We make and sell robot kits through specialist dealers to hobbyists, schools and contest teams.
Dealers want a small humanoid robot kit that the customer builds, programs and enters in contests.

1. Volume: 1,000 kits a year, for about five years.
2. Seventeen powered joints: one in the neck, three in each arm, five in each leg. Customers must be able to add five more later (waist, both hip twists, both upper-arm twists) on the same frame.
3. Use our stock bus servo: 41 x 21 x 30.5 mm, 41.5 g, 1.37 N m holding, about 0.55 N m for long, 430 deg/s unloaded. It has M2 holes in two opposite faces of 41 x 21 mm, a 6 mm splined output on one and a plain 5.8 mm boss in line on the other. It draws 0.36 A moving, 0.58 A at 0.55 N m and 1.44 A stalled.
4. Use our stock 10.8 V pack: 48 x 53 x 20.5 mm, 120 g, 800 mAh, 0.36 ohm. It must be changed between bouts without tools.
5. Standing, it fits a carry case 450 mm high, 230 mm wide and 160 mm deep inside. Mass is at most 1.7 kg with the pack.
6. Each outstretched arm holds 0.1 kg at the hand.
7. It walks, squats and gets up by itself. Knees fold at least 130 degrees; each leg moves 25 degrees sideways with its sole flat.
8. It falls from standing many times a session, indoors, and nothing may break.
9. Poses must repeat, so the frame adds no looseness to the servos' own.
10. One switch cuts all drives. The supply survives every joint stalled at once.
11. Customers build it with small hand tools, without soldering or glue.
12. Dealers stock spares: one spare should fit several places, and either side.
13. Cost aim: 130 euros a kit, tooling included, leaving out servos, pack and electronics.

We assemble, test and pack in house. Outside firms do turning, die casting, sheet work, extrusion, moulding, rubber, circuit boards, cable sets, milling and finishing.

## Design

**What the robot has to hold up**

Falls aside, the worst loads come from its own weight: 1.5 kg, or 15 N, on one leg. Each joint must hold its pose within 0.55 N m and may use 1.37 N m briefly.

**Decisions**

1. **The servos are the skeleton.** Brackets and plates join the servo cases directly. The alternative is a moulded shell round each link. Round the thigh's two servos (about 90 x 39 x 31 mm), a 2 mm shell of glass-filled nylon weighs about 44 g and shuts in their heat. Two 1.2 mm aluminium plates weigh under 10 g.

2. **Short legs.** The case allows 450 mm. If the spare 49 mm went into thigh and shin, each would be about 89 mm long. With the knee bent 90 degrees on one leg, the knee would then need 15 N x 0.063 m = 0.95 N m. At 65 mm it needs 15 N x 0.046 m = 0.69 N m. The thigh still holds the long ends of both its servos, so I take 65 mm for both links and a height of 401 mm.

3. **Yokes hold a joint at both ends.** A leg hung on the output alone would bend it with 15 N x 20.5 mm = 0.3 N m before any fall. So a driven arm sits on the spline and an idler arm turns on the boss opposite. The same two arms serve shoulder roll, elbow, hip pitch, knee and ankle pitch: ten of each a kit. One joint base serves eight yokes; the knees have a shin block. This serves the cost aim and the dealers' shelves. Neck and shoulder pitch do hang on the output alone, because their servos are buried in the torso.

4. **No looseness between arm and base.** Each arm presses on two 3.24 mm pegs in 3.2 mm holes, 11.2 mm apart. At 1.37 N m each peg carries 1.37 / 0.0112 = 122 N, or 15 MPa in shear. At hip and ankle roll, screws clamp aluminium ears to a driven horn and a free horn. I estimate that they slip at about 2.4 N m, still to be tested.

5. **Empty cases keep the places of later servos.** Plain struts would be cheaper, but the frame would have to change for 22 joints. Five moulded cases have the servo's size, and the plates round them already have its screw holes and plug windows.

6. **The pack lies in the lower torso.** In the backpack, 120 g some 52 mm behind the ankles would move the robot's centre back by 4 mm. Under the neck servo it stands almost over the ankles. It slides out forward behind a chest cowl that one finger releases.

7. **Large feet, close together.** Each sole is 122 x 68 mm. Its flat tread starts about 7 mm from the robot's middle, so little sway brings the weight over one foot.

8. **Falls go into the frame.** The backpack's side guards stand 2.5 mm behind its lid and push on it by a lip and pegs. Feet on the backpack pass the push to the rear frame. Each hand's tang sits in a socket in the forearm, so its two screws only stop it sliding out.

**Torque at each axis (0.55 N m steady, 1.37 N m peak)**

- Neck: it turns about a vertical axis, so it works only against friction and inertia.
- Shoulder pitch and roll: 0.1 kg at 174 mm is 0.17 N m; the arm, about 0.15 kg at 70 mm, adds 0.10. Total 0.27 N m.
- Elbow: 0.1 kg at 90 mm, with the forearm, is 0.10 N m.
- Hip roll, on one leg: about 1.2 kg at 26 mm is 0.31 N m.
- Hip pitch, trunk leaning 45 degrees on both legs: 0.8 kg x 9.81 x 0.1 m / 2 = 0.39 N m.
- Knee, bent 90 degrees: 0.35 N m on both legs, 0.69 on one.
- Ankle pitch, weight at the toes of both feet: 15 N x 0.061 m / 2 = 0.46 N m.
- Ankle roll, weight over the middle of one sole: 15 N x 0.0195 m = 0.29 N m.

**Supply and leads**

With all servos stalled (7.5 ohm each, 17 in parallel) the pack gives 10.8 / (0.44 + 0.36) = 13.5 A. The main connectors carry 15 A and the switch 16 A; the pack has a 9 A resettable fuse. Two leg servos at 0.55 N m draw 1.16 A, too much for a 1 A plug contact. Each leg therefore has a five-core lead with 3 A contacts at the controller, branching to four of its servos; hip roll has its own lead. An arm's roll and elbow servos hold only 0.27 and 0.10 N m, and are chained on one three-core lead. Flat leads run outside the limbs under small guides, and the backpack's lid clamps them in notches.

**Making it at 1,000 kits a year**

- Yoke parts, horns, forearms and empty cases: injection moulded in PA6-GF30. Arms and joint bases alone come to 28,000 a year, too many to machine at this cost. Slides form the pegs and side holes.
- Head, hands, battery holders, backpack and soles: moulded in ABS, with drafted walls.
- Chest cowl: moulded in polycarbonate for its sprung tongue.
- Brackets, plates and body frames: 5052 aluminium, laser cut, bent where needed and anodised. This needs no stamping dies. Gauge is 1.2 mm, or 1.6 mm at hip brackets, foot angles and body base. The shin plates' press-fit peg holes are drilled and reamed.
- Controller: a four-layer board, delivered soldered.
- Bought: servos, pack, switch, connectors, leads, screws and nuts.

**Order of assembly**

1. Join three empty cases between the two waist plates; add hip brackets and body base.
2. Add battery holders, rear frame, shoulder servos and front frame.
3. Fit the backpack's base, the ready-made switch harness and the controller.
4. Plug in the shoulder servos through the open 28.5 mm well between them, then lower the neck servo into it. It lifts out again for service.
5. Build the legs and arms and join them on.
6. Plug in the leads, lay them in their notches and close the lid.
7. Fit head, pack and cowl.

**Check against the brief**

- Volume: met; the commonest mouldings, the arms, take 10 x 1,000 x 5 = 50,000 shots each, within a hardened steel mould's life.
- Seventeen joints: met. Five more: places and holes are there, but the supply isn't. The controller has no free servo port, and 22 stalled servos draw 10.8 / (0.34 + 0.36) = 15.4 A through 15 A connectors. It needs ports for them and larger main connectors; then a conversion is to be tested.
- Stock servo and pack: met. Pack change without tools: met by layout, to be timed.
- Size: met; 401 mm high, 140 mm deep, 197 mm wide over the elbows and about 205 mm with the leads' loops, in a case of 450 x 160 x 230 mm.
- Mass: met, 1.5 kg of 1.7.
- 0.1 kg at each hand: met, 0.27 N m of 0.55 at the shoulder.
- Knee fold: met, 150 degrees for 130, with hip and ankle bent too. Sideways with a flat sole: met, 30 degrees for 25, with the arms lifted aside.
- Squatting: torque met; folded 150 degrees, each knee needs 15 N x 0.063 m / 2 = 0.47 N m of 0.55. Balance is to be tested.
- Walking, getting up and falls: to be tested.
- No added looseness: to be tested. Splines and pegs fit without play, but the idler bores have 0.2 mm on their bosses, which lets a yoke tilt by up to 0.2 / 35 rad = 0.3 degrees if the output's own bearing gives that much. If it shows, the bores must fit closer.
- Switch: met, it breaks the only supply wire to the controller. All joints stalled: the main connectors and switch are rated for it, but an arm's two servos then draw 1.6 A through 1 A plug contacts, which can overheat them without tripping their 1 A resettable fuse, and so do the neck and left shoulder pitch servos, which share a lead: missed. Before release, these three leads must get 3 A contacts at the controller and branch before their first servo, as in the legs, so that each servo's plug then carries 1.6 / 2 = 0.8 A. The model doesn't have this yet: three sockets of 10 mm and one of 6 mm take 36 mm, and the board's top row has 35 mm between its screws. A new board layout, and a place for each branch where the moving shoulder doesn't pull at it, have to be worked out and tested. A joint that stalls alone, in a leg too, draws 10.8 / (7.5 + 0.36) = 1.37 A through its 1 A plug, so the controller must cut the torque of any servo that has stalled for 1 s. This function has still to be written; whether the plugs then stay cool enough is to be tested. It will also shorten the 1.6 A in the three leads, but they must not depend on it.
- No soldering or glue: met. Hand tools: met by layout, with the sheet parts' press-in nuts fitted before packing; pressing the arms onto their pegs by hand is to be tested.
- Shared spares: met for yokes, servo, shoulder and hip brackets, leg plates, battery holders, hands and backpack guards. The battery holder has lead-ins for the pack at both ends; with one end only, left and right would need a mould each. The shoulder bracket has a press-in nut in both side walls, because the lead's clip sits on the outside of either arm; with one nut it would fit one arm only.
- Cost: not costed; before release, prices of parts and tools, the latter spread over 5,000 kits, must be summed against the 130 euros. The shared yoke, moulded small parts and laser-cut sheet serve it.

**Trade-offs I accept**

- A deep bend on one leg needs more than the steady torque, so it can only be brief.
- The roll servos' long ends stop the hip at 32 degrees outward and the ankle at 20 degrees one way, which limits side kicks.
- Neck and shoulder outputs take falls without a second bearing. If one bends in the fall tests, its servo frame must get a bearing round the horn.
- There are no brakes, so the robot sinks when switched off.
- With all joints moving, the pack lasts about 0.8 Ah / 6.1 A = 8 minutes.

design.py (build123d, millimetres) builds the pieces and their assembly, and ends with product, the parts list, where each made piece names the folder of its shop programs. Its other words: bodies: what moves as one, the first standing still; joins: how the copies of a body hold; joints: a tree, each at 0 in the pose drawn; cables: drawn only; order: each copy with the way it comes from, and how far; show: about six seconds of the product at work; yearly: how many are made in a year; spec: the ratings, loads, sizes and flows of such a product; drives: what moves each axis; tools: tool points with their payload; balances: it walks, flies, swims or balances. Part 1 of 3:

FILE: design.py
"""Hobby humanoid with 17 servo axes and five dummy cases. It faces -x; its left side is -y."""
import math
from collections import defaultdict

from build123d import *


# Skeleton
HEIGHT = 401
SHOULDER_X, SHOULDER_Z = -10, 343  # neck and shoulder pitch axes
SHOULDER_SERVO_Y = 29.5  # middle of a shoulder pitch servo
ELBOW_X = -13
HIP_YAW_Y, HIP_ROLL_Y, LEG_Y = 22, 17.5, 29
ANKLE_ROLL_Z, THIGH, SHIN = 23, 65, 65
KNEE_TILT, ANKLE_TILT = 30, 18  # these servos lean forward from upright
KNEE_YOKE_DIP = 25  # the knee yoke points forward and this much down

# Servo: z is its axis, z = 0 its middle, +x its long end
NOSE, TAIL, SERVO_W, SERVO_H = 10.5, 30.5, 21, 30.5
FACE = SERVO_H / 2
SEAMS = (0.5, -9.5)
NEAR, MID, FAR, HOLE_Y, HOLE_DEPTH = -8, 11.5, 28, 8, 6  # M2 holes in both faces
COLLAR_D, COLLAR_H, IDLER_COLLAR_D = 13, 0.5, 9
SHAFT_END, SHAFT_THREAD = 18.8, 6  # both ends of the axis
SPLINE_D, SPLINE_ROOT, SPLINE_TEETH = 6, 5.4, 20
IDLER_D, IDLER_BORE = 5.8, 6  # plain bearing on the idler boss
SOCKETS = [(18.5, 4.5), (18.5, -4.5)]
VOLTS, TORQUE, SPEED = 10.8, 1.37, 430  # holding torque in N m; unloaded speed in degrees a second
STEADY_TORQUE = 0.55  # what a servo gives for long
PLUG_L, PLUG_W, PLUG_H, PLUG_FLANGE, PLUG_PITCH = 6, 3.4, 5, 1.1, 1.5  # JST ZH plug, three pins; in a servo it sits flush
PLUG_NOSE, PORT_H = (4.8, 2.4), 4.5  # its keyed nose, and its socket on a board
LEG_PLUG, LEG_PLUG_FLANGE, LEG_PITCH = (14.5, 3.8, 6.5), 2, 2.5  # JST EH plug, five pins, on the controller's end of a leg's lead
LEG_PLUG_NOSE, LEG_PORT = (13.4, 2.7), (15, 3.8, 6)  # its keyed nose, and its socket
CORE_D, CORES, LEG_CORES = 1, 3, 5  # servo leads are flat, with their cores side by side; a leg's has five down to the thigh
GRIP, LEAD_PLAY = 0.8, 0.2  # guides, clips and the backpack's lid squeeze a lead to this thickness, in a way that much wider than it
SPLICE_D, SPLICE_L = 4.5, 6  # shrunk sleeve over a branch of a leg's lead

# Screw holes
CLEAR, PILOT, TAPPED, HEAD_ROOM, BOSS_D = 2.4, 1.6, 2, 4.4, 4.4
SNUG = 2.3  # where a pattern of 2 mm screws clamps a joint's torque; at the laser's least it is ISO 273 fine
SCREW_SEAT = 2  # under the head of a 2 x 6 screw, so that it grips two diameters
CLINCH_HOLE, CLINCH_CLEAR = 4.2, 2.9  # M2.5 self-clinching nut and its screw
ARM_CLEAR, ARM_PILOT, HORN_CLEAR = 2.8, 2.1, 3.2
SQUARE = [(x, y) for x in (-4.25, 4.25) for y in (-4.25, 4.25)]  # horn holes, on a 12 mm circle
DIAMOND = [(0, 6), (-6, 0), (0, -6), (6, 0)]  # the same, turned by 45 degrees

# Sheet and mouldings
SHEET, STOUT = 1.2, 1.6  # stout for the hip brackets, foot angles and body base; each is bent to a radius of its thickness
DRAFT = 1
LEAST_DRAFT, BLEND, LEAD_IN = 0.6, 0.5, 0.3
FORK_PLAY, TIGHT = 0.1, 0.04  # on each side of what a bent fork takes; a light press fit
WEB = 14  # from a servo's axis to the outside of a bracket's web

# Horns and yokes, measured from the servo's middle
HORN_R, HORN_TOP, HORN_WAY = 8.5, 20.5, 17.8
HUB_D, HUB_FOOT = 10, 16
HORN_FLOAT, HORN_CHAMFER = (0.5, 0.2), 0.8  # a free horn slides in and out on its boss, which is the clearance of the fork over both horns
ARM_IN, ARM_OUT, ARM_SEAT = 18.5, 22, 20.5
YOKE = 26  # from the axis to the joint base's mounting face
BASE_H, BASE_FLOOR, BASE_END, BASE_WALL, BASE_PIN_Z = 7.5, 2.8, 2.5, 1.6, 4
PEG_HOLE, PEG_L, PEG_Y = 3.2, 2, 5.6  # pressed pegs that carry the torque from arm to base
FLAT_HEAD_D, FLAT_HEAD_H, LOW_HEAD_D, LOW_HEAD_H = 8, 1.1, 6.5, 1.3
GUIDE_X, GUIDE_W, GUIDE_H, GUIDE_FLOOR, GUIDE_RING = (5, 19), 16, 4.5, 2.5, (5.8, 1)
GUIDE_HOLES_X, GUIDE_HOLE_Y, GUIDE_BOSS_D = (8.6, 15.5), 5, 3.4
GUIDE_SCREWS = [(GUIDE_HOLES_X[1], y) for y in (-GUIDE_HOLE_Y, GUIDE_HOLE_Y)]  # one on each side of the lead
ARM_POCKET, ARM_EDGE = (6.3, 12.6, 6.3), 0.6  # in the idler arm: from, to, half width; beyond it the arm is the lead's bed. The round of both arms' rims
SKIRT_END, SKIRT_H, SKIRT_WALL = 24.5, 15, 4.8  # shin block
SHIN_PEGS, SHIN_SCREWS = [(12.3, 3), (21.3, 11.8)], [(20.8, 4), (16.8, 7.6)]  # the pegs carry the torque into the shin plates

# Dummy case and arm supporter
DUMMY_WALL, DUMMY_SILL, NOTCH_DEPTH = 1.5, 4, 7
DUMMY_RECESS = (7.5, 5.6, 8, 0.5)  # in each end face: half width, from, to, depth
NEAR_HOLES, MID_HOLES, FAR_HOLES = ([(x, -HOLE_Y), (x, HOLE_Y)] for x in (NEAR, MID, FAR))  # a servo's pattern, which the dummy case shares
DUMMY_POSTS = [(MID, -4), (MID, 4)]
SUPPORTER_H, SUPPORTER_PLATE, LUG_T, LUG_TOP, LUG_HOLE_Z = 5, 3, 2, 4.8, 2.4
LUG_HOLES = (-7, 0, 7)
CLOCK_X, CLOCK_HOLE, SPIGOT_PLAY = 10, 2.6, 0.3  # a spigot and a peg place the supporter in its bracket's laser-cut holes

# Heights that follow from these
ANKLE_Z = ANKLE_ROLL_Z + WEB + YOKE
KNEE_Z = ANKLE_Z + SHIN
HIP_Z = KNEE_Z + THIGH
HIP_ROLL_Z = HIP_Z + YOKE + WEB
HIP_BRACKET_H, HIP_BRACKET_W, HIP_CHAMFER, EAR_R, EAR_HOLE = 23, 19, 6, 9, 7
PELVIS_Z = HIP_ROLL_Z + HIP_BRACKET_H + SUPPORTER_H
WAIST_Z = PELVIS_Z + SERVO_H + SUPPORTER_H
ARM_Y = SHOULDER_SERVO_Y + HORN_TOP + YOKE
SHOULDER_WEB = TAIL + 4  # room for the idler boss of a servo in the dummy's place
ARM_DUMMY_Z = SHOULDER_Z - SHOULDER_WEB - SERVO_H
ELBOW_Z = ARM_DUMMY_Z - SUPPORTER_H - WEB
NECK_Z = SHOULDER_Z + HORN_TOP

# Torso
BODY_X, BODY_Y = 24, SHOULDER_SERVO_Y + FACE  # inside the body frames
BODY_BOTTOM, BODY_TOP = 299, 357.5
FRAME_W, FRAME_EDGE, FRAME_SCREW_Y, FRAME_SCREW_Z = 23, 4.7, 6, 9.5  # servo frame
HOLDER_Z, HOLDER_H, HOLDER_DEPTH, HOLDER_RAIL, HOLDER_WALL = 315, 32, 17.5, 28, 2
HOLDER_SCREW_Y, HOLDER_SCREW_Z = 33, (305.5, 325)
PANEL_H = 2.6
TRAY_H, TRAY_SCREW_X, TRAY_SCREW_Z = 9.4, 13, 303
BATTERY, BATTERY_Z, PULL_TAB = (48, 53, 20.5), 301.3, (13, 14, 0.5)  # nine AAA cells in a sleeve
BAY_PLAY, BAY_LEAD, BAY_RAMP = 0.4, 1.6, 4  # over the battery; rise and run of the lead-ins
XT30, XT30_NOSE, XT30_PITCH = (7, 10.2, 5.2), (5.6, 8.6, 3.6), 5  # each half of an XT30 connector
HARNESS, HARNESS_X, SUPPLY_D = (16.8, 326.7), -29, 2  # the supply's way through the torso, the mouth of its socket, its wires
INLET_FLANGE, INLET_PITCH, INLET_PLAY = (20.4, 2.8), 16, 0.4  # that socket is the panel kind, screwed to the back of the front frame
HARNESS_WAY, COLLAR_WALL = (INLET_FLANGE[0] + 1, XT30[2] + 1), 1.2  # the backpack's collar passes it and lines the rear frame's window
COWL_Z, COWL_W, COWL_WALL, COWL_R = 328.5, 93, 1.5, 10
HOOK_X, HOOK_L, HOOK_LEAD, LUG_X, BARB = (11.8, 28), 9, 2.5, (30.5, 34.5), 0.8  # the cowl's catches
TONGUE_W, TONGUE_T, TONGUE_SLIT = 14, 1.4, 1.3  # its sprung tongue
TONGUE_ROOT, TONGUE_CATCH, TONGUE_L, TONGUE_NOSE = 8, 6, 9.6, 1.1  # root before the rim; barb and tip behind it; tip over the body base
BUTTON_W, BUTTON_Z, BUTTON_OUT = 7, (-5.2, -2.2), 2.8  # the tongue's button, and how far it stands under the body base
CATCH_PLAY, SNAP_PLAY, COWL_PLAY, KEEPER_L, COWL_SWING = 0.4, 0.15, 0.1, 4, 22
FRAME_WINDOWS, FRAME_WINDOW_D = [(-20, -2), (0, -4), (20, -2)], 14  # from the shoulders' height
COWL_PROFILE = [(0, 30), (22, 27, 11), (22, -10, 30), (9, -29.5, 12), (0, -31)]  # forward, up, radius

# Head, from the neck horn's top
HEAD_H, HEAD_W, HEAD_WALL = HEIGHT - NECK_Z, 29, 1.5
VISOR_FRONT, VISOR_CROWN, VISOR_RIM, VISOR_FOOT, CHIN = -26, 5.5, 4.5, 1.2, (6.5, 6)
HEAD_REAR, HEAD_BOX_W, HEAD_BOX_Z, HEAD_SCREW_Z, HEAD_PLATE = 20.5, 20, (3.5, 8, 34), 19, 2
HEAD_FACET = (5, 6)  # along each top edge of the box: in, down
CUP_R, CUP_H, CUP_WALL = 9.9, 13, 1.7  # the head base's cup round its screws

# Backpack: z runs backward from its front face
PACK_X, PACK_Z, PACK_W, PACK_H, PACK_WALL = 27.6, 335, 82, 66, 1.8
PACK_SPLIT, PACK_DEPTH, PACK_CHAMFER = 16.6, 49.1, (11, 10)
PACK_TAB_X, PACK_TAB_Z, PACK_TAB_W = 32.5, (308, 328), 7
PACK_POSTS, POST_SPIGOT = [(-32, 0), (32, 0)], 2  # lid screws; their posts enter the lid and place it
PACK_FEET = [(37, -26, -12), (34, 3, 19)]  # across, from, to: they pass a fall on to the rear frame
WING_T, WING_H, WING_DEPTH, WING_TOP, WING_CHAMFER = 9.5, 88, 35, 13, 21
WING_SLOTS, WING_SLOT_X, WING_SLOT_W, WING_SCREW = [(14, 26), (28.5, 35), (37.5, 46)], 8.5, 8, 20
WING_EYES = [(16, -36), (16, 36)]
WING_LIP, WING_PEGS, WING_PEG_D, WING_PEG_PLAY = (36, 3), [(22, -10), (22, 10)], 4.4, 0.2  # they pass a fall on to the lid
BOARD_L, BOARD_W, BOARD_T, BOARD_AT, BOARD_Z = 45, 35, 1.6, (-6.5, -7), 6.5
BOARD_HOLES, BOARD_HOLE_D = [(x, y) for x in (-19.5, 19.5) for y in (-14.5, 14.5)], 2.2
PORT_PLACES = {"shoulder": (3.7, 15, 0), "arm": (11.1, 15, 0), "hip roll": (19.9, 7.9, -90), "leg": (8.2, 9.3, 0)}  # the right side's servo ports: x, y, turn
PC_PORT, POWER_PORT = (-19.9, -5.5, 90), (18.3, -5.4)  # the controller's other sockets
COMB_SLOTS, COMB_Y, COMB_H, COMB_GRIP, COMB_DEPTH = (20, 24.5), 2, 11, 1.7, 4.2  # a rib beside the controller pinches the harness's two wires
SWITCH_AT, SWITCH_BODY, SWITCH_EARS, SWITCH_LEVER, SWITCH_TRAVEL = (0, 9.5), (22, 12.5, 9), 28.5, 5, 5  # standard-size slide switch
SWITCH_TAGS, TAG_SLEEVE = (-SWITCH_TRAVEL / 2, SWITCH_TRAVEL / 2), (3, 8)  # a shrunk sleeve covers each solder joint
JACK_AT, JACK_BODY, JACK_NECK, JACK_TAGS = (-28, 8), (9, 10.5, 10), (6, 4.5), (2.8, -3.6, 3)  # 3.5 mm jack socket for the PC's lead

# Forearm and hand
FOREARM_L, FOREARM_W, FOREARM_OUT, FOREARM_WALL, FOREARM_TOP = 39, 18, 15.5, 1.7, 4.2
FOREARM_WAIST = [(-5, -15.5), (-13.5, -7), (-26, -7), (-34.5, -15.5)]  # up, outward
BUMPER_AT, BUMPER_H = (0, -9.5), 6.5
FOREARM_BOSSES = [(-7.6, -2.3), (7.6, -2.3)]
WRIST_R, WRIST_SCREW, WRIST_WALL = 3.8, 6.3, 1.45  # the forearm ends in a socket whose round edges take the hand's screws
TANG_H, TANG_W, TANG_START, CUFF_W = 4, 16.5, -12.5, 14  # the hand's tapered tang in that socket, and its cuff under it
HAND_W, FINGERS_W, PALM_T, THUMB_W, HAND_PAD_W = 22.5, 20.5, 4.2, 8, 14
THUMB_SCREWS = [(-2, -6.5), (-7.5, -8)]

# Foot
SOLE_L, SOLE_W, SOLE_H, SOLE_R, SOLE_WALL, SOLE_Y, SOLE_PAD = 122, 68, 12, 28, 2, 37, 7
FOOT_SCREW_X, FOOT_SCREW_Y, FOOT_FLANGE_X = 27, 17, 30.5

X, Y, Z = Vector(1, 0, 0), Vector(0, 1, 0), Vector(0, 0, 1)
LOW = (Align.CENTER, Align.CENTER, Align.MIN)
CUT, FLIP = Mode.SUBTRACT, Rot(180, 0, 0)


# ---- Sketches and features that many pieces share

def lean(height, angle=DRAFT):
    return height * math.tan(math.radians(angle))


def turned(point, angle):
    c, s = math.cos(math.radians(angle)), math.sin(math.radians(angle))
    return point[0] * c - point[1] * s, point[0] * s + point[1] * c


def shifted(points, x=0, y=0):
    return [(p[0] + x, p[1] + y, *p[2:]) for p in points]


def outline(corners, plane=Plane.XY):
    """A sketch through corners (x, y) or (x, y, radius)."""
    spots, legs = [Vector(*c[:2]) for c in corners], []
    for k, (spot, corner) in enumerate(zip(spots, corners)):
        back, on = (spots[k - 1] - spot).normalized(), (spots[(k + 1) % len(spots)] - spot).normalized()
        radius, half = corner[2] if len(corner) > 2 else 0, math.acos(back.dot(on)) / 2
        reach, crown = radius / math.tan(half), radius / math.sin(half) - radius
        legs.append((spot + back * reach, spot + (back + on).normalized() * crown, spot + on * reach))
    with BuildSketch() as sketch:
        with BuildLine():
            for before, leg in zip(legs[-1:] + legs, legs):
                if (leg[0] - before[2]).length > 1e-5:
                    Line(before[2], leg[0])
                if (leg[2] - leg[0]).length > 1e-5:
                    ThreePointArc(*leg)
        make_face()
    return plane * sketch.sketch


def oblong(x0, x1, y0, y1, radius=0, plane=Plane.XY):
    return outline([(x0, y0, radius), (x1, y0, radius), (x1, y1, radius), (x0, y1, radius)], plane)


def round_end(before, radius, after):
    """Two corners that take an outline anticlockwise round a circle about the origin."""
    start, end = (math.atan2(p[1], p[0]) + way * math.acos(radius / math.hypot(*p[:2])) for p, way in ((before, 1), (after, -1)))
    sweep = (end - start) % math.tau
    return [(*turned((radius / math.cos(sweep / 4), 0), math.degrees(start + k * sweep / 4)), radius) for k in (1, 3)]


def folded(path, plane, gauge=SHEET):
    """The section of a bent sheet whose outside runs anticlockwise along the path."""
    spots = [Vector(*p) for p in path]
    normals = [Z.cross(b - a).normalized() for a, b in zip(spots, spots[1:])]
    inner = [p + (a + b) * gauge / (1 + a.dot(b)) for p, a, b in zip(spots, normals[:1] + normals, normals + normals[-1:])]
    bends = [0 < k < len(path) - 1 for k in range(len(path))]
    outside = [(*p, 2 * gauge * bend) for p, bend in zip(path, bends)]
    return outline(outside + [(p.X, p.Y, gauge * bend) for p, bend in zip(inner, bends)][::-1], plane)


def level(z):
    return Plane.XY.offset(z)


def pad(sketch, way, taper=0, mode=Mode.ADD, blend=0):
    """Extrudes a sketch along a vector; a taper narrows it on the way, and a blend rounds its far end."""
    with BuildPart() as feature:
        extrude(sketch, amount=way.length, dir=way.normalized())
        if taper:
            ends = feature.faces().filter_by(Axis((0, 0, 0), way))
            draft([face for face in feature.faces() if face not in ends], Plane(sketch.center(), z_dir=way), taper)
        if blend:
            fillet(feature.faces().sort_by(Axis((0, 0, 0), way))[-1].edges(), blend)
    add(feature.part, mode=mode)


def posts(points, diameter, start, end, taper=0, plane=Plane.XY, mode=Mode.ADD):
    """Round posts along the plane's normal, with that diameter at the start."""
    height = abs(end - start)
    with Locations(*[plane.location * Location((x, y, start), (180 * (end < start), 0, 0)) for x, y in points]):
        if taper:
            Cone(diameter / 2, diameter / 2 - lean(height, taper), height, align=LOW, mode=mode)
        else:
            Cylinder(diameter / 2, height, align=LOW, mode=mode)


def bores(points, diameter, start, end, taper=0, plane=Plane.XY):
    posts(points, diameter, start, end, taper, plane, CUT)


def pegs(points, diameter, start, end, plane=Plane.XY):
    """Round posts with a lead-in at their end."""
    neck = end - math.copysign(LEAD_IN, end - start)
    posts(points, diameter, start, neck, plane=plane)
    posts(points, diameter, neck, end, 45, plane)


def mouths(points, diameter, start, way, plane=Plane.XY):
    """Lead-ins of holes that run that way from the start."""
    bores(points, diameter + 2 * LEAD_IN, start, start + way * 2 * LEAD_IN, 45, plane)


ALONG_X = Plane.YZ  # points are (y, z), the normal is +x
ALONG_Y = Plane.ZX  # points are (z, x), the normal is +y
CENTRE = [(0, 0)]


def spline(z):
    return outline([turned(((SPLINE_ROOT if k % 2 else SPLINE_D) / 2, 0), k * 180 / SPLINE_TEETH) for k in range(2 * SPLINE_TEETH)], level(z))


def spline_socket():
    """A push fit without backlash, which the horn screw draws home."""
    pad(spline(HUB_FOOT), Z * (SHAFT_END - HUB_FOOT), mode=CUT)
    mouths(CENTRE, SPLINE_ROOT + LEAD_IN, HUB_FOOT, 1)


def plug_nose(z, at=(0, 0), tight=0, nose=PLUG_NOSE):
    """Two cut corners key it."""
    x, y = ((size + tight) / 2 for size in nose)
    return outline(shifted([(-x, -y), (x, -y), (x, y - 0.7), (x - 0.7, y), (0.7 - x, y), (-x, y - 0.7)], *at), level(z))


def lead_way(cores):
    """The width of a channel or notch for a flat lead."""
    return cores * CORE_D + LEAD_PLAY


# ---- Bought parts

SERVO_HOLES = NEAR_HOLES + MID_HOLES + FAR_HOLES


def make_servo_case():
    with BuildPart() as case:
        pad(oblong(-NOSE, TAIL, -SERVO_W / 2, SERVO_W / 2, 1.2, level(-FACE)), Z * SERVO_H)
        chamfer(case.edges().group_by(Axis.Z)[0] + case.edges().group_by(Axis.Z)[-1], 0.4)
        for z in SEAMS:  # between the top, middle and bottom case
            pad(oblong(-NOSE - 1, TAIL + 1, -SERVO_W, SERVO_W, 0, level(z)), Z * 0.4, mode=CUT)
            pad(oblong(0.3 - NOSE, TAIL - 0.3, 0.3 - SERVO_W / 2, SERVO_W / 2 - 0.3, 0.9, level(z)), Z * 0.4)
        pad(oblong(MID + 3, FAR - 3, -HOLE_Y, HOLE_Y, 1, level(FACE)), Z * -0.3, mode=CUT)  # label field
        posts(CENTRE, COLLAR_D, FACE, FACE + COLLAR_H)
        posts(CENTRE, IDLER_COLLAR_D, -FACE, HORN_FLOAT[0] - HUB_FOOT)
        pegs(CENTRE, IDLER_D, -FACE, -SHAFT_END)
        bores(CENTRE, SPLINE_D + 0.1, FACE - 6, FACE + 1)
        bores(CENTRE, 2.6, -SHAFT_END, SHAFT_THREAD - SHAFT_END)
        for side in (1, -1):
            bores(SERVO_HOLES, TAPPED, side * FACE, side * (FACE - HOLE_DEPTH))
        with Locations(*[(x, y, -FACE) for x, y in SOCKETS]):
            Box(PLUG_L + 0.3, PLUG_W + 0.3, PLUG_FLANGE, align=LOW, mode=CUT)
        for x, y in SOCKETS:
            pad(FLIP * plug_nose(FACE, (x, -y)), Z * PLUG_H, mode=CUT)
    return case.part


def make_servo_output():
    with BuildPart() as shaft:
        posts(CENTRE, SPLINE_D, FACE - 6, HUB_FOOT - 0.1)
        pad(spline(HUB_FOOT - 0.1), Z * (SHAFT_END - HUB_FOOT + 0.1))
        tip = SPLINE_ROOT / 2 - 0.05
        revolve(outline([(tip, SHAFT_END), (tip + 1, SHAFT_END - 1), (tip + 1, SHAFT_END)], Plane.XZ), Axis.Z, mode=CUT)  # lead-in
        bores(CENTRE, 3, SHAFT_END, SHAFT_END - SHAFT_THREAD)
    return shaft.part


def make_plug(size=(PLUG_L, PLUG_W, PLUG_H), flange=PLUG_FLANGE, nose=PLUG_NOSE, pitch=PLUG_PITCH, pins=CORES):
    """z = 0 is the face that its wires leave."""
    length, width, height = size
    with BuildPart() as plug:
        pad(oblong(-length / 2, length / 2, -width / 2, width / 2), Z * -flange)
        pad(plug_nose(-flange, tight=TIGHT, nose=nose), Z * (flange - height))
        chamfer(plug.edges().group_by(Axis.Z)[0], LEAD_IN)
        with GridLocations(pitch, 0, pins, 1):
            Box(1.1, 1.6, 1, mode=CUT)
    return plug.part


def make_leg_plug():
    return make_plug(LEG_PLUG, LEG_PLUG_FLANGE, LEG_PLUG_NOSE, LEG_PITCH, LEG_CORES)


def make_port_socket(size=(PLUG_L, 3.5, PORT_H), depth=PLUG_H - PLUG_FLANGE, nose=PLUG_NOSE):
    length, width, height = size
    with BuildPart() as port:
        pad(oblong(-length / 2, length / 2, -width / 2, width / 2), Z * height)
        pad(plug_nose(height, nose=nose), Z * -depth, mode=CUT)
    return port.part


def make_leg_socket():
    return make_port_socket(LEG_PORT, LEG_PLUG[2] - LEG_PLUG_FLANGE, LEG_PLUG_NOSE)


def make_screw(diameter, length, head_d, head_h, crown, point=0):
    """A screw with a cross recess; a tapping screw has a point."""
    r, tip = diameter / 2, (0.1 * diameter, 0.8 * diameter) if point else (0.38 * diameter, 0.12 * diameter)
    with BuildPart() as screw:
        revolve(outline([(0, -length), (tip[0], -length), (r, tip[1] - length), (r, 0), (head_d / 2, 0), (head_d / 2, head_h, crown), (0, head_h)], Plane.XZ), Axis.Z)
        with Locations((0, 0, head_h)):
            Box(diameter, 0.22 * diameter, head_h, mode=CUT)
            Box(0.22 * diameter, diameter, head_h, mode=CUT)
    return screw.part


def make_machine_screw(diameter, length):
    return make_screw(diameter, length, 2 * diameter, diameter - 0.4, diameter / 2)


def make_nut():
    with BuildPart() as nut:
        with BuildSketch():
            RegularPolygon(2, 6, major_radius=False)
            Circle(TAPPED / 2, mode=CUT)
        extrude(amount=1.6)
    return nut.part


def make_clinch_nut():
    with BuildPart() as nut:
        posts(CENTRE, 6.3, 0, 1.5)
        posts(CENTRE, CLINCH_HOLE, 0, -0.9)
        bores(CENTRE, 2.5, -0.9, 1.5)
    return nut.part


def xt30_section(size, start):
    _, width, height = size
    return outline([(-width / 2, -height / 2, height / 2 - 0.2), (width / 2, -height / 2), (width / 2, height / 2), (-width / 2, height / 2, height / 2 - 0.2)], level(start))


def make_battery_plug():
    with BuildPart() as plug:
        pad(xt30_section(XT30, 0), Z * -XT30[0])
        pad(xt30_section([size + TIGHT for size in XT30_NOSE], 0), Z * XT30_NOSE[0])
        chamfer(plug.edges().group_by(Axis.Z)[-1], LEAD_IN)
    return plug.part


def make_supply_socket():
    with BuildPart() as shroud:
        pad(xt30_section(XT30, 0), Z * (XT30[0] + XT30_NOSE[0]))
        pad(xt30_section(XT30_NOSE, 0), Z * XT30_NOSE[0], mode=CUT)
    return shroud.part


INLET_HOLES, INLET_SEAT = [(-INLET_PITCH / 2, 0), (INLET_PITCH / 2, 0)], -BODY_X - HARNESS_X


def make_harness_socket():
    """The same shroud, with a flange that has a threaded insert in each ear."""
    (length, thick), half = INLET_FLANGE, XT30[2] / 2
    with BuildPart() as inlet:
        pad(oblong(-length / 2, length / 2, -half, half, 2, level(INLET_SEAT)), Z * thick)
        pad(xt30_section(XT30_NOSE, 0), Z * XT30_NOSE[0], mode=CUT)
        add(make_supply_socket())
        bores(INLET_HOLES, TAPPED, INLET_SEAT, INLET_SEAT + thick)
    return inlet.part


def make_tapping_screw(diameter, length):
    return make_screw(diameter, length, 1.9 * diameter, 0.83 * diameter, 0.4 * diameter, point=True)


def make_battery():
    length, width, height = BATTERY
    with BuildPart() as battery:
        pad(oblong(-width / 2, width / 2, 0, height, 4, ALONG_X.offset(-length / 2)), X * length)
        reach, wide, thick = PULL_TAB  # an end of its sleeve
        pad(oblong(-length / 2 - reach, 0, -wide / 2, wide / 2, 3, level(height / 2)), Z * thick)
    return battery.part


SWITCH_HOLES = [(-SWITCH_EARS / 2, 0), (SWITCH_EARS / 2, 0)]


def make_switch_body():
    length, width, height = SWITCH_BODY
    with BuildPart() as body:
        pad(oblong(-length / 2, length / 2, -width / 2, width / 2), Z * -height)
        pad(oblong(-SWITCH_EARS / 2 - 2.2, SWITCH_EARS / 2 + 2.2, -2.5, 2.5, 2), Z * -1.2)
        bores(SWITCH_HOLES, TAPPED, 0, -1.2)
        Box(SWITCH_LEVER + SWITCH_TRAVEL, SWITCH_LEVER + 0.2, 6, mode=CUT)
        with Locations(*[(x, 0, -height - 2) for x in SWITCH_TAGS]):
            Box(0.8, 3, 4)  # solder tags
    return body.part


def make_switch_lever():
    with BuildPart() as lever:
        with Locations((SWITCH_TRAVEL / 2, 0, -2.95)):
            Box(SWITCH_LEVER, SWITCH_LEVER, 9, align=LOW)
    return lever.part


def make_pc_socket():
    (wide, high, deep), (neck, reach) = JACK_BODY, JACK_NECK
    with BuildPart() as jack:
        pad(oblong(-wide / 2, wide / 2, -high / 2, high / 2, 0.5), Z * -deep)
        pegs(CENTRE, neck, 0, reach)
        bores(CENTRE, 3.6, reach, reach - 14)
        pitch, row, length = JACK_TAGS
        with Locations(*[(k * pitch, row, -deep - length / 2) for k in (-1, 0, 1)]):
            Box(1.2, 0.3, length)  # solder tags
    return jack.part


def make_pc_socket_nut():
    with BuildPart() as nut:
        with BuildSketch():
            RegularPolygon(4, 6, major_radius=False)
            Circle(JACK_NECK[0] / 2, mode=CUT)
        extrude(amount=1.8)
    return nut.part


# ---- Horns and yokes

def horn_disc():
    with BuildPart() as disc:
        posts(CENTRE, 2 * HORN_R, HUB_FOOT, HORN_TOP, DRAFT)
        chamfer(disc.edges().sort_by(Axis.Z)[-1], HORN_CHAMFER)  # leads the fork on
        bores(SQUARE, PILOT, HUB_FOOT, HORN_TOP)
        bores(DIAMOND, 2, HUB_FOOT, HORN_TOP - 1.5, DRAFT)  # coring
    return disc.part


def make_horn():
    with BuildPart() as horn:
        add(horn_disc())
        spline_socket()
        bores(CENTRE, HORN_CLEAR, HUB_FOOT, HORN_TOP)
    return horn.part


def make_free_horn():
    with BuildPart() as horn:
        add(horn_disc())
        bores(CENTRE, IDLER_BORE, HUB_FOOT, HORN_TOP)
        mouths(CENTRE, IDLER_BORE, HUB_FOOT, 1)
        bores(CENTRE, FLAT_HEAD_D + 0.4, SHAFT_END - HORN_FLOAT[1], HORN_TOP)
    return horn.part


ARM_SCREW_X = YOKE - BASE_PIN_Z
ARM_PEG_HOLES = [(ARM_SCREW_X, -PEG_Y), (ARM_SCREW_X, PEG_Y)]
ARM_SCREW_SEAT = ARM_OUT - 2.1  # the head lies flush, under the lead


def yoke_arm():
    """What the driven and the idler arm have in common."""
    with BuildPart() as arm:
        ends = [(YOKE, -HORN_R, 1), (YOKE, HORN_R, 1)]
        pad(outline(ends + round_end(ends[1], HORN_R, ends[0]), level(ARM_IN)), Z * (ARM_OUT - ARM_IN), 2 * DRAFT, blend=ARM_EDGE)
        pad(outline([(ARM_OUT + 2, YOKE - 6), (ARM_OUT + 2, YOKE + 1), (ARM_OUT - 2.6, YOKE + 1)], ALONG_Y.offset(-NOSE)), Y * SERVO_W, mode=CUT)
        posts(CENTRE, HUB_D, ARM_IN, HUB_FOOT, DRAFT)
        bores(SQUARE, PILOT, ARM_IN, ARM_OUT)
        bores([(ARM_SCREW_X, 0)], ARM_CLEAR, ARM_IN, ARM_OUT)
        bores([(ARM_SCREW_X, 0)], 5.4, ARM_SCREW_SEAT, ARM_OUT)
        bores(ARM_PEG_HOLES, PEG_HOLE, ARM_IN, ARM_IN + PEG_L + 0.2)
        mouths(ARM_PEG_HOLES, PEG_HOLE, ARM_IN, 1)
    return arm.part


def make_drive_arm():
    with BuildPart() as arm:
        add(yoke_arm())
        spline_socket()
        bores(CENTRE, HORN_CLEAR, HUB_FOOT, ARM_OUT)
        bores(CENTRE, LOW_HEAD_D + 1, ARM_SEAT, ARM_OUT)
    return arm.part


def make_idler_arm():
    with BuildPart() as arm:
        add(yoke_arm())
        bores(CENTRE, IDLER_BORE, HUB_FOOT, ARM_OUT)
        mouths(CENTRE, IDLER_BORE, HUB_FOOT, 1)
        bores(CENTRE, FLAT_HEAD_D + 0.4, ARM_OUT, SHAFT_END - HORN_FLOAT[1], DRAFT)
        x0, x1, half = ARM_POCKET
        pad(oblong(x0, x1, -half, half, 1, level(ARM_OUT)), Z * -1.5, DRAFT, CUT, BLEND)
        posts(GUIDE_SCREWS, GUIDE_BOSS_D, ARM_OUT, ARM_OUT + GUIDE_FLOOR - SCREW_SEAT)
        bores(GUIDE_SCREWS, PILOT, ARM_IN, ARM_OUT + GUIDE_FLOOR)
    return arm.part


def base_bar():
    """The bar between a yoke's arms: a trough with a screw boss and two pegs at each end."""
    top, inner = HORN_R - lean(BASE_H), HORN_R - BASE_WALL
    with BuildPart() as bar:
        pad(outline([(-HORN_R, 0), (HORN_R, 0), (top, BASE_H), (-top, BASE_H)], ALONG_X.offset(-ARM_IN)), X * 2 * ARM_IN)
        pad(oblong(BASE_END - ARM_IN, ARM_IN - BASE_END, -inner, inner, 1, level(BASE_H)), Z * (BASE_FLOOR - BASE_H), DRAFT, CUT, BLEND)
        pad(outline([(BASE_H + 1, -13.5), (BASE_H - 2, -10), (BASE_H - 2, 10), (BASE_H + 1, 13.5)], ALONG_Y.offset(-NOSE)), Y * SERVO_W, mode=CUT)
        for end in (1, -1):
            pad(oblong(end * (ARM_IN - 8.5), end * (ARM_IN - 1), -2.5, 2.5, 0.8, level(BASE_FLOOR)), Z * (BASE_H - BASE_FLOOR - 0.8), DRAFT)
            pegs([(-PEG_Y, BASE_PIN_Z), (PEG_Y, BASE_PIN_Z)], PEG_HOLE + TIGHT, end * ARM_IN, end * (ARM_IN + PEG_L), ALONG_X)
            bores([(0, BASE_PIN_Z)], ARM_PILOT, end * ARM_IN, end * (ARM_IN - 7.3), plane=ALONG_X)
    return bar.part


def make_joint_base():
    with BuildPart() as base:
        add(base_bar())
        inner = HORN_R - BASE_WALL
        pad(oblong(-inner, inner, -inner, inner, 1, level(BASE_H)), Z * (SCREW_SEAT - BASE_H), DRAFT, CUT, BLEND)
        bores(CENTRE, LOW_HEAD_D + 0.5, 0, BASE_FLOOR)
        bores(SQUARE, SNUG, 0, BASE_FLOOR)
    return base.part


def make_shin_block():
    """The knee yoke's base, with a skirt that stands between the shin plates."""
    start, high = HORN_R - 1, SKIRT_H
    with BuildPart() as block:
        add(base_bar())
        pad(outline([(start, 0), (SKIRT_END, 0), (SKIRT_END - lean(high), high), (17, high), (HORN_R + 2, BASE_H - 2), (start, BASE_H - 2)], ALONG_X.offset(-FACE)), X * SERVO_H)
        pad(oblong(SKIRT_WALL - FACE, FACE - SKIRT_WALL, HORN_R + 0.5, SKIRT_END - 2, 1, level(high)), Z * (BASE_FLOOR - high), DRAFT, CUT, BLEND)
        for end in (1, -1):
            pegs(SHIN_PEGS, PEG_HOLE + TIGHT, end * FACE, end * (FACE + SHEET + LEAD_IN), ALONG_X)
            bores(SHIN_SCREWS, PILOT, end * FACE, end * (FACE - SKIRT_WALL - 1), plane=ALONG_X)
    return block.part


def guide_channel(start):
    half = lead_way(LEG_CORES) / 2
    return oblong(-half, half, -1, GRIP, 0.2, ALONG_X.offset(start))


def make_cable_guide():
    """Two screws draw it down on the idler arm, whose bosses place it; a lead of three or five cores lies squeezed between them."""
    wells, (ring_d, ring_h) = [(x, y) for x in GUIDE_HOLES_X for y in (-GUIDE_HOLE_Y, GUIDE_HOLE_Y)], GUIDE_RING
    with BuildPart() as guide:
        pad(oblong(*GUIDE_X, -GUIDE_W / 2, GUIDE_W / 2, 2), Z * GUIDE_H, DRAFT)
        posts(wells, ring_d, GUIDE_H, GUIDE_H + ring_h, DRAFT)
        pad(guide_channel(0), X * YOKE, mode=CUT)
        bores(wells, HEAD_ROOM - 0.3, GUIDE_FLOOR, GUIDE_H + ring_h)
        bores(GUIDE_SCREWS, GUIDE_BOSS_D + 0.3, 0, GUIDE_FLOOR - SCREW_SEAT)
        bores(GUIDE_SCREWS, CLEAR, 0, GUIDE_H)
    return guide.part


CLIP_D, CLIP_SCREW, CLIP_CHANNEL, CLIP_FLOOR, CLIP_AT = 14, -2.8, 2.5, 1.3, (1, 7)
CLIP_LAND, CLIP_MOUTH = 6, 1.6  # it squeezes the lead over this length, and opens to this height at both ends


def clip_channel():
    half = [(CLIP_D / 2 + 1, -1), (CLIP_D / 2 + 1, CLIP_MOUTH), (CLIP_LAND / 2, GRIP)]
    return outline(half + [(-y, z) for y, z in half[::-1]], ALONG_X.offset(CLIP_CHANNEL - lead_way(CORES) / 2))


def make_cable_clip():
    with BuildPart() as clip:
        posts(CENTRE, CLIP_D, 0, GUIDE_H, DRAFT)
        pad(clip_channel(), X * lead_way(CORES), mode=CUT)
        bores([(CLIP_SCREW, 0)], 5.4, CLIP_FLOOR, GUIDE_H)
        bores([(CLIP_SCREW, 0)], CLINCH_CLEAR, 0, GUIDE_H)
    return clip.part


# ---- Dummy case and arm supporter: z = 0 is the case's closed face

NOTCH = [(SERVO_H + 1, -3.5), (SERVO_H - NOTCH_DEPTH, 3.5), (SERVO_H - NOTCH_DEPTH, 16.5), (SERVO_H + 1, 23.5)]  # cable way in each side wall


def dummy_recess(face):
    half, low, high, _ = DUMMY_RECESS
    return oblong(-half, half, low, high, 0.5, ALONG_X.offset(face))


def make_dummy_case():
    """It holds a servo's place: its closed face stands for the output side, and has pegs for the two far screws."""
    half, foot, inner = SERVO_W / 2, SERVO_W / 2 - lean(SERVO_H, LEAST_DRAFT), SERVO_W / 2 - DUMMY_WALL
    with BuildPart() as case:
        pad(outline([(-foot, 0), (foot, 0), (half, SERVO_H), (-half, SERVO_H)], ALONG_X.offset(-NOSE)), X * (NOSE + TAIL))
        sill = DUMMY_WALL + 3.2
        pad(oblong(DUMMY_WALL - NOSE, TAIL - DUMMY_WALL, -inner, inner, 1, level(SERVO_H)), Z * (sill - SERVO_H), LEAST_DRAFT, CUT)
        pad(oblong(DUMMY_SILL - NOSE, TAIL - DUMMY_SILL, 0.4 - inner, inner - 0.4, 1, level(sill)), Z * (DUMMY_WALL - sill), DRAFT, CUT, BLEND)
        pad(outline(NOTCH, ALONG_Y.offset(-SERVO_W)), Y * 2 * SERVO_W, mode=CUT)
        posts(NEAR_HOLES + FAR_HOLES, BOSS_D - 0.2, DUMMY_WALL, SERVO_H, 0.5)
        posts(DUMMY_POSTS, BOSS_D, DUMMY_WALL, SERVO_H, 0.5)
        pad(oblong(MID - 0.8, MID + 0.8, -inner - 0.4, inner + 0.4, 0, level(DUMMY_WALL)), Z * (SERVO_H - NOTCH_DEPTH - DUMMY_WALL - 1), 0.5)  # ties the posts to the walls
        for x, y in DUMMY_POSTS:
            pad(oblong(x - 2, x + 2, y, math.copysign(inner + 0.4, y), 0, level(DUMMY_WALL)), Z * (HOLE_DEPTH + 1 - DUMMY_WALL), DRAFT)
        bores(MID_HOLES, PILOT, 0, HOLE_DEPTH)
        pegs(FAR_HOLES, TAPPED, 0, -SHEET - LEAD_IN)
        bores(NEAR_HOLES + DUMMY_POSTS + FAR_HOLES, PILOT, SERVO_H, SERVO_H - HOLE_DEPTH)
        for face, way in ((-NOSE, 1), (TAIL, -1)):
            pad(dummy_recess(face), X * way * DUMMY_RECESS[3], mode=CUT)
            bores([(0, FACE)], 8, face, face + way * 2, plane=ALONG_X)
            bores(shifted(SQUARE, y=FACE), PILOT, face, face + way * 2, plane=ALONG_X)
            bores([(y, LUG_HOLE_Z) for y in (LUG_HOLES[0], LUG_HOLES[-1])], PILOT, face, face + way * (DUMMY_SILL + 0.8), plane=ALONG_X)
    return case.part


def make_arm_supporter():
    half, top = SERVO_W / 2, SUPPORTER_PLATE - SUPPORTER_H
    with BuildPart() as supporter:
        ends = [(-NOSE - LUG_T, -NOSE + lean(-top, LEAST_DRAFT), -1), (TAIL + LUG_T, TAIL - lean(-top, LEAST_DRAFT), 1)]
        pad(oblong(ends[0][0], ends[1][0], -half, half, 0, level(-SUPPORTER_H)), Z * SUPPORTER_PLATE)
        for outside, inside, way in ends:
            slope = inside + way * lean(LUG_TOP - top, LEAST_DRAFT)
            with BuildPart() as lug:
                pad(outline([(top, outside), (top, inside), (LUG_TOP - BLEND, slope), (LUG_TOP, slope + way * BLEND), (LUG_TOP, outside)], ALONG_Y.offset(-half)), Y * SERVO_W)
                pad(outline([(-half, top), (half, top), (half - 0.2, LUG_TOP, 1.5), (0.2 - half, LUG_TOP, 1.5)], ALONG_X.offset(outside)), X * -way * 4, mode=Mode.INTERSECT)
            bores([(y, LUG_HOLE_Z) for y in LUG_HOLES], CLEAR, outside, inside - way, plane=ALONG_X)
        posts(DIAMOND, BOSS_D, top, 0, DRAFT)
        bores(DIAMOND, PILOT, -SUPPORTER_H, 0)
        pegs(CENTRE, EAR_HOLE - SPIGOT_PLAY, -SUPPORTER_H, -SUPPORTER_H - SHEET)
        bores(CENTRE, 4, -SUPPORTER_H - SHEET, top)
        pegs([(CLOCK_X, 0)], CLOCK_HOLE - SPIGOT_PLAY, -SUPPORTER_H, -SUPPORTER_H - SHEET)
        for x, y in MID_HOLES:  # over the waist plate's screws
            pad(oblong(x - HEAD_ROOM / 2, x + HEAD_ROOM / 2, y - math.copysign(HEAD_ROOM / 2, y), 2 * y, 2, level(top)), Z * -1.2, DRAFT, CUT)
    return supporter.part


# ---- Sheet metal

PELVIS_Y = (-HIP_YAW_Y, 0, HIP_YAW_Y)


def window(socket):
    return shifted([(x * (PLUG_L / 2 + 0.5), y * (PLUG_W / 2 + 0.4), 0.6) for x, y in ((-1, -1), (1, -1), (1, 1), (-1, 1))], *socket)


def supporter_holes(x, y, start, end, clocks=(CLOCK_X,)):
    """The seat of an arm supporter, or of the horn of a servo in the dummy's place."""
    bores([(x, y)], EAR_HOLE, start, end)
    bores(shifted(DIAMOND, x, y), SNUG, start, end)
    bores([(x + clock, y) for clock in clocks], CLOCK_HOLE, start, end)


def make_waist_plate():
    """Ties the three cases of the pelvis together, be they dummies or servos."""
    edge = 2.3
    with BuildPart() as plate:
        pad(oblong(MID - edge, FAR + edge, -HIP_YAW_Y - HOLE_Y - edge, HIP_YAW_Y + HOLE_Y + edge, 2), Z * SHEET)
        for y in PELVIS_Y:
            bores(shifted(MID_HOLES + DUMMY_POSTS + FAR_HOLES, y=y), SNUG, 0, SHEET)
            for socket in SOCKETS:
                pad(outline(shifted(window(socket), y=y)), Z * SHEET, mode=CUT)
    return plate.part


BRACKET_SCREWS = [(NEAR, HOLE_Y), (FAR, HOLE_Y)]
FORK = FACE + FORK_PLAY + SHEET  # the outside of a fork over a servo's faces, whose chamfers lead it on


def make_servo_bracket():
    """Saddle on an elbow, hip roll or ankle roll servo: y is the servo's axis, z points to the web."""
    side, ear = FORK, 3.2
    rim = [(WEB, NEAR - ear), (HOLE_Y - ear, NEAR - ear, 2.5), (HOLE_Y - ear, NEAR + 0.1, 1.5), (9, NEAR + 4.4, 1),
           (9, FAR - 4.4, 1), (HOLE_Y - ear, FAR - 0.1, 1.5), (HOLE_Y - ear, FAR + ear, 2.5), (WEB, FAR + ear)]
    with BuildPart() as bracket:
        pad(folded([(side, 0), (side, WEB), (-side, WEB), (-side, 0)], ALONG_X.offset(NEAR - ear)), X * (FAR - NEAR + 2 * ear))
        pad(outline(rim, ALONG_Y.offset(-side)), Y * 2 * side, mode=Mode.INTERSECT)
        bores([(z, x) for x, z in BRACKET_SCREWS], CLEAR, -side, side, plane=ALONG_Y)
        supporter_holes(SHOULDER_X - ELBOW_X, 0, WEB, WEB - SHEET)
        bores(shifted(SQUARE, LEG_Y - HIP_ROLL_Y), SNUG, WEB, WEB - SHEET)
    return bracket.part


TAB_FRONT_Z, TAB_REAR_Z = SHOULDER_WEB - FAR, SHOULDER_WEB - MID


def make_shoulder_bracket():
    """Cradle under the shoulder roll servo: z = 0 is the web's underside, on the dummy case."""
    edge, tab, tip = FORK - 2 * SHEET, 3.2, HOLE_Y - 3.2
    post_top = TAB_REAR_Z + tab
    rim = [(0, -edge), (13, -edge, 1.5), (13, edge - 9.5, 2), (post_top, edge - 9.5, 1.5), (post_top, edge), (0, edge)]
    with BuildPart() as bracket:
        pad(folded([(-WEB, post_top), (-WEB, 0), (WEB, 0), (WEB, post_top)], ALONG_X.offset(-edge)), X * 2 * edge)
        pad(outline(rim, ALONG_Y.offset(-WEB)), Y * 2 * WEB, mode=Mode.INTERSECT)
        pad(outline([(edge, -9.5), (TAIL - 2, -8.5, 2), (TAIL - 2, 8.5, 2), (edge, 9.5)]), Z * SHEET)  # tongue over the dummy case
        for end, z in ((-1, TAB_FRONT_Z), (1, TAB_REAR_Z)):
            for side in (1, -1):
                path = [(end * FORK, side * tip), (end * FORK, side * WEB), (end * (edge - 1), side * WEB)]
                pad(folded(path[::end * side], level(z - tab)), Z * 2 * tab)
            bores([(-HOLE_Y, z), (HOLE_Y, z)], CLEAR, end * FACE, end * FORK, plane=ALONG_X)
        bores(NEAR_HOLES + MID_HOLES + DUMMY_POSTS, SNUG, 0, SHEET)
        bores(CENTRE, IDLER_COLLAR_D + 0.6, 0, SHEET)  # this and the windows are for a servo in the dummy's place
        for socket in SOCKETS:
            pad(outline(window(socket)), Z * SHEET, mode=CUT)
        bores([CLIP_AT[::-1]], CLINCH_HOLE, -WEB, WEB, plane=ALONG_Y)
    return bracket.part


def make_hip_bracket():
    """Fork for a hip roll servo: x is the roll axis, y points outward."""
    out, knee, middle = HORN_TOP + STOUT, HIP_BRACKET_H - HIP_CHAMFER, HIP_YAW_Y - HIP_ROLL_Y
    y0, y1 = middle - HIP_BRACKET_W / 2, middle + HIP_BRACKET_W / 2
    section = [(-EAR_R, -out), (knee, -out), (HIP_BRACKET_H, HIP_CHAMFER - out), (HIP_BRACKET_H, out - HIP_CHAMFER), (knee, out), (-EAR_R, out)]
    with BuildPart() as bracket:
        pad(folded(section, ALONG_Y.offset(-NOSE), STOUT), Y * 3 * NOSE)
        shoulders = [(y1, knee - 2), (y1, HIP_BRACKET_H), (y0, HIP_BRACKET_H), (y0, knee - 2)]
        pad(outline(shoulders + round_end(shoulders[-1], EAR_R, shoulders[0]), ALONG_X.offset(-out)), X * 2 * out, mode=Mode.INTERSECT)
        bores(CENTRE, EAR_HOLE, -out, out, plane=ALONG_X)
        bores(SQUARE, SNUG, -out, out, plane=ALONG_X)
        supporter_holes(0, middle, HIP_BRACKET_H, HIP_BRACKET_H - STOUT, (-CLOCK_X, CLOCK_X))
    return bracket.part


FOOT_SCREWS = [(FOOT_SCREW_X, SOLE_Y - HIP_ROLL_Y + y) for y in (-FOOT_SCREW_Y, FOOT_SCREW_Y)]


def make_foot_angle_a():
    """x is the ankle roll axis, y points outward."""
    floor, y0, y1 = SOLE_PAD - ANKLE_ROLL_Z, -EAR_R + 1, 42
    foot = [(y0, floor + 4), (y0, floor), (y1, floor), (y1, floor + 7, 1.5), (16, floor + 7, 3)]
    with BuildPart() as angle:
        pad(folded([(floor, FOOT_FLANGE_X), (floor, HORN_TOP), (EAR_R, HORN_TOP)], ALONG_Y.offset(-NOSE), STOUT), Y * (y1 + NOSE))
        pad(outline(foot + round_end(foot[-1], EAR_R, foot[0]), ALONG_X), X * FOOT_FLANGE_X, mode=Mode.INTERSECT)
        bores(CENTRE, EAR_HOLE, HORN_TOP, HORN_TOP + STOUT, plane=ALONG_X)
        bores(SQUARE, SNUG, HORN_TOP, HORN_TOP + STOUT, plane=ALONG_X)
        bores(FOOT_SCREWS, CLEAR, floor, floor + STOUT)
    return angle.part


def make_foot_angle_b():
    with BuildPart() as angle:
        add(mirror(make_foot_angle_a(), Plane.YZ, mode=Mode.PRIVATE))
    return angle.part


# The leg plates lie in the leg's side view: x backward, y up, the origin on their lower axis.
def on_knee_servo(points):
    return [(*turned(p, 90 + KNEE_TILT), *p[2:]) for p in points]


def on_ankle_servo(points):
    return [(*turned(p, 90 + ANKLE_TILT), *p[2:]) for p in points]


def on_shin_block(points):
    return [(*shifted([turned((p[1] - YOKE, -p[0]), KNEE_YOKE_DIP)], y=SHIN)[0], *p[2:]) for p in points]


LEG_SERVO_SCREWS = [(FAR, -HOLE_Y), (FAR, HOLE_Y), (MID, -HOLE_Y)]
THIGH_SCREWS = [(-y, THIGH - x) for x, y in LEG_SERVO_SCREWS] + on_knee_servo(LEG_SERVO_SCREWS[:2])
SHIN_PLATE_SCREWS = on_ankle_servo(LEG_SERVO_SCREWS)

def make_thigh_plate():
    rear = [(6.5, 18, 8), (11.2, 32, 8), (11.2, THIGH - 7.5, 2), (2.5, THIGH - 7.5, 2), (-1, THIGH - 13, 3), (-1, THIGH - 22, 3), (-11, THIGH - 25, 2), (-11, 32, 1)]
    front = on_knee_servo([(TAIL + 0.7, 0, 1), (TAIL + 0.7, 11, 2)])
    with BuildPart() as plate:
        pad(outline(rear + front + round_end(front[-1], NOSE, rear[0])), Z * SHEET)
        bores(CENTRE, COLLAR_D + 0.8, 0, SHEET)
        bores(THIGH_SCREWS, SNUG, 0, SHEET)
        for corners in [on_knee_servo(window(socket)) for socket in SOCKETS] + [[(y, THIGH - x, r) for x, y, r in window(SOCKETS[0])]]:
            pad(outline(corners), Z * SHEET, mode=CUT)
    return plate.part


def make_shin_plate():
    lower = on_ankle_servo([(TAIL + 2, 11.2, 6), (25, 11.2, 2), (22.5, 1, 2), (13, 1, 3), (7.5, -2.5, 2), (7.5, -11.2, 2), (24, -12.5, 20)])
    upper = on_shin_block([(HORN_R + 5, 17, 4), (HORN_R + 0.6, 11, 2), (HORN_R + 0.6, -1.5, 2)])
    with BuildPart() as plate:
        pad(outline(lower + upper), Z * SHEET)
        bores(SHIN_PLATE_SCREWS, SNUG, 0, SHEET)
        bores(on_shin_block(SHIN_SCREWS), CLEAR, 0, SHEET)
        bores(on_shin_block(SHIN_PEGS), PEG_HOLE, 0, SHEET)
        pad(outline(on_ankle_servo(window(SOCKETS[1]))), Z * SHEET, mode=CUT)
    return plate.part


FRAME_SERVO_SCREWS = NEAR_HOLES + FAR_HOLES


def make_servo_frame():
    """Carries the neck servo or a shoulder pitch servo between the body frames."""
    front, rear, top = -BODY_X - SHOULDER_X, BODY_X - SHOULDER_X, FACE + SHEET
    with BuildPart() as frame:
        pad(folded([(FRAME_EDGE, front), (top, front), (top, rear), (FRAME_EDGE, rear)], ALONG_Y.offset(-FRAME_W / 2)), Y * FRAME_W)
        bores(CENTRE, HORN_WAY, FACE, top)
        bores(FRAME_SERVO_SCREWS, CLEAR, FACE, top)
        bores([(-FRAME_SCREW_Y, FRAME_SCREW_Z), (FRAME_SCREW_Y, FRAME_SCREW_Z)], CLINCH_HOLE, front, rear, plane=ALONG_X)
    return frame.part


# The body frames stand across the robot: points are (y, z).
SHOULDER_SCREWS = [(side * (SHOULDER_SERVO_Y + FRAME_SCREW_Z), SHOULDER_Z + z) for side in (1, -1) for z in (-FRAME_SCREW_Y, FRAME_SCREW_Y)]
NECK_SCREWS = [(y, SHOULDER_Z + FRAME_SCREW_Z) for y in (-FRAME_SCREW_Y, FRAME_SCREW_Y)]
HOLDER_SCREWS = [(side * HOLDER_SCREW_Y, z) for z in HOLDER_SCREW_Z for side in (1, -1)]


def frame_holes():
    bores(shifted(SHOULDER_SCREWS + NECK_SCREWS, y=-SHOULDER_Z), CLINCH_CLEAR, 0, SHEET)
    bores(shifted(HOLDER_SCREWS, y=-SHOULDER_Z), CLEAR, 0, SHEET)
    bores(FRAME_WINDOWS, FRAME_WINDOW_D, 0, SHEET)


def make_front_frame():
    """Its gate passes the battery; the harness's socket looks through a notch over it, between its two screws."""
    gate, lintel = BODY_Y - HOLDER_DEPTH + BAY_LEAD, BATTERY_Z + BATTERY[2] + BAY_LEAD
    inner, outer = (HARNESS[0] + way * (XT30[1] + INLET_PLAY) / 2 for way in (-1, 1))
    top = HARNESS[1] + (XT30[2] + INLET_PLAY) / 2
    half = [(gate, BODY_BOTTOM, 1.5), (BODY_Y, BODY_BOTTOM, COWL_R), (BODY_Y, BODY_TOP, COWL_R - 2)]
    over = [(-gate, lintel, 3), (-outer, lintel, 0.6), (-outer, top, 0.4), (-inner, top, 0.4), (-inner, lintel, 0.6), (gate, lintel, 3)]
    with BuildPart() as frame:
        pad(outline(shifted(half + [(-y, z, r) for y, z, r in half[::-1]] + over, y=-SHOULDER_Z)), Z * SHEET)
        frame_holes()
        bores(shifted(INLET_HOLES, -HARNESS[0], HARNESS[1] - SHOULDER_Z), CLEAR, 0, SHEET)
    return frame.part


def harness_way(z, wall, plane=Plane.XY):
    """The harness's way through the rear frame and the backpack, with that wall round it; z: the height of the piece's origin."""
    (x, y), (wide, high) = (HARNESS[0], HARNESS[1] - z), (size / 2 + wall for size in HARNESS_WAY)
    return oblong(x - wide, x + wide, y - high, y + high, 0.8 + wall, plane)


def make_rear_frame():
    """With four tabs that are bent backward to take the backpack."""
    side, waist, reach = PACK_W / 2 + FORK_PLAY + SHEET, PACK_W / 2 - SHEET - 1, PACK_TAB_X - BODY_X
    half = [(waist, BODY_BOTTOM, 2), (waist, SHOULDER_Z - 9.6, 0.6), (BODY_Y, SHOULDER_Z - 9.6, 1.5), (BODY_Y, BODY_TOP, 3)]
    with BuildPart() as frame:
        pad(outline(shifted(half + [(-y, z, r) for y, z, r in half[::-1]], y=-SHOULDER_Z)), Z * SHEET)
        tabs = [z - SHOULDER_Z for z in PACK_TAB_Z]
        for z in tabs:
            pad(folded([(reach + 3.2, side), (0, side), (0, -side), (reach + 3.2, -side)], ALONG_Y.offset(z - PACK_TAB_W / 2)), Y * PACK_TAB_W)
        bores([(z, reach) for z in tabs], CLEAR, -side, side, plane=ALONG_X)
        frame_holes()
        pad(harness_way(SHOULDER_Z, COLLAR_WALL + 0.2), Z * SHEET, mode=CUT)
    return frame.part


def make_body_base():
    side, edge, catch = BODY_Y + STOUT, BODY_X - 0.5, TONGUE_CATCH - SNAP_PLAY - BODY_X - SHEET
    slot, bay, back = BUTTON_W / 2 + 0.7, TONGUE_W / 2 + 0.7, TONGUE_L + 0.6 - BODY_X - SHEET
    half = [(-edge - 1, slot + 2), (1 - edge, slot, 1), (catch, slot, 0.3), (catch, bay, 0.3), (back, bay, 0.6)]
    with BuildPart() as base:
        pad(folded([(-side, TRAY_H), (-side, 0), (side, 0), (side, TRAY_H)], ALONG_X.offset(-edge), STOUT), X * 2 * edge)
        pad(outline([(0, -edge), (TRAY_H, -edge, 2), (TRAY_H, edge, 2), (0, edge)], ALONG_Y.offset(-side)), Y * 2 * side, mode=Mode.INTERSECT)
        bores([(TRAY_SCREW_Z - WAIST_Z, x) for x in (-TRAY_SCREW_X, TRAY_SCREW_X)], CLEAR, -side, side, plane=ALONG_Y)
        supporter_holes(0, 0, 0, STOUT)
        bores([(0, -27), (0, 27)], 16, 0, STOUT)
        pad(outline([(x, -y, *blend) for x, y, *blend in half] + half[::-1]), Z * STOUT, mode=CUT)  # a slot for the cowl's button, and a bay for its barb
    return base.part


# ---- Torso mouldings

HOLDER_PILOTS = [(z - HOLDER_Z, HOLDER_SCREW_Y - BODY_Y) for z in HOLDER_SCREW_Z]
HOLDER_BOSSES = [(x, TRAY_SCREW_Z - HOLDER_Z) for x in (-TRAY_SCREW_X, TRAY_SCREW_X)]
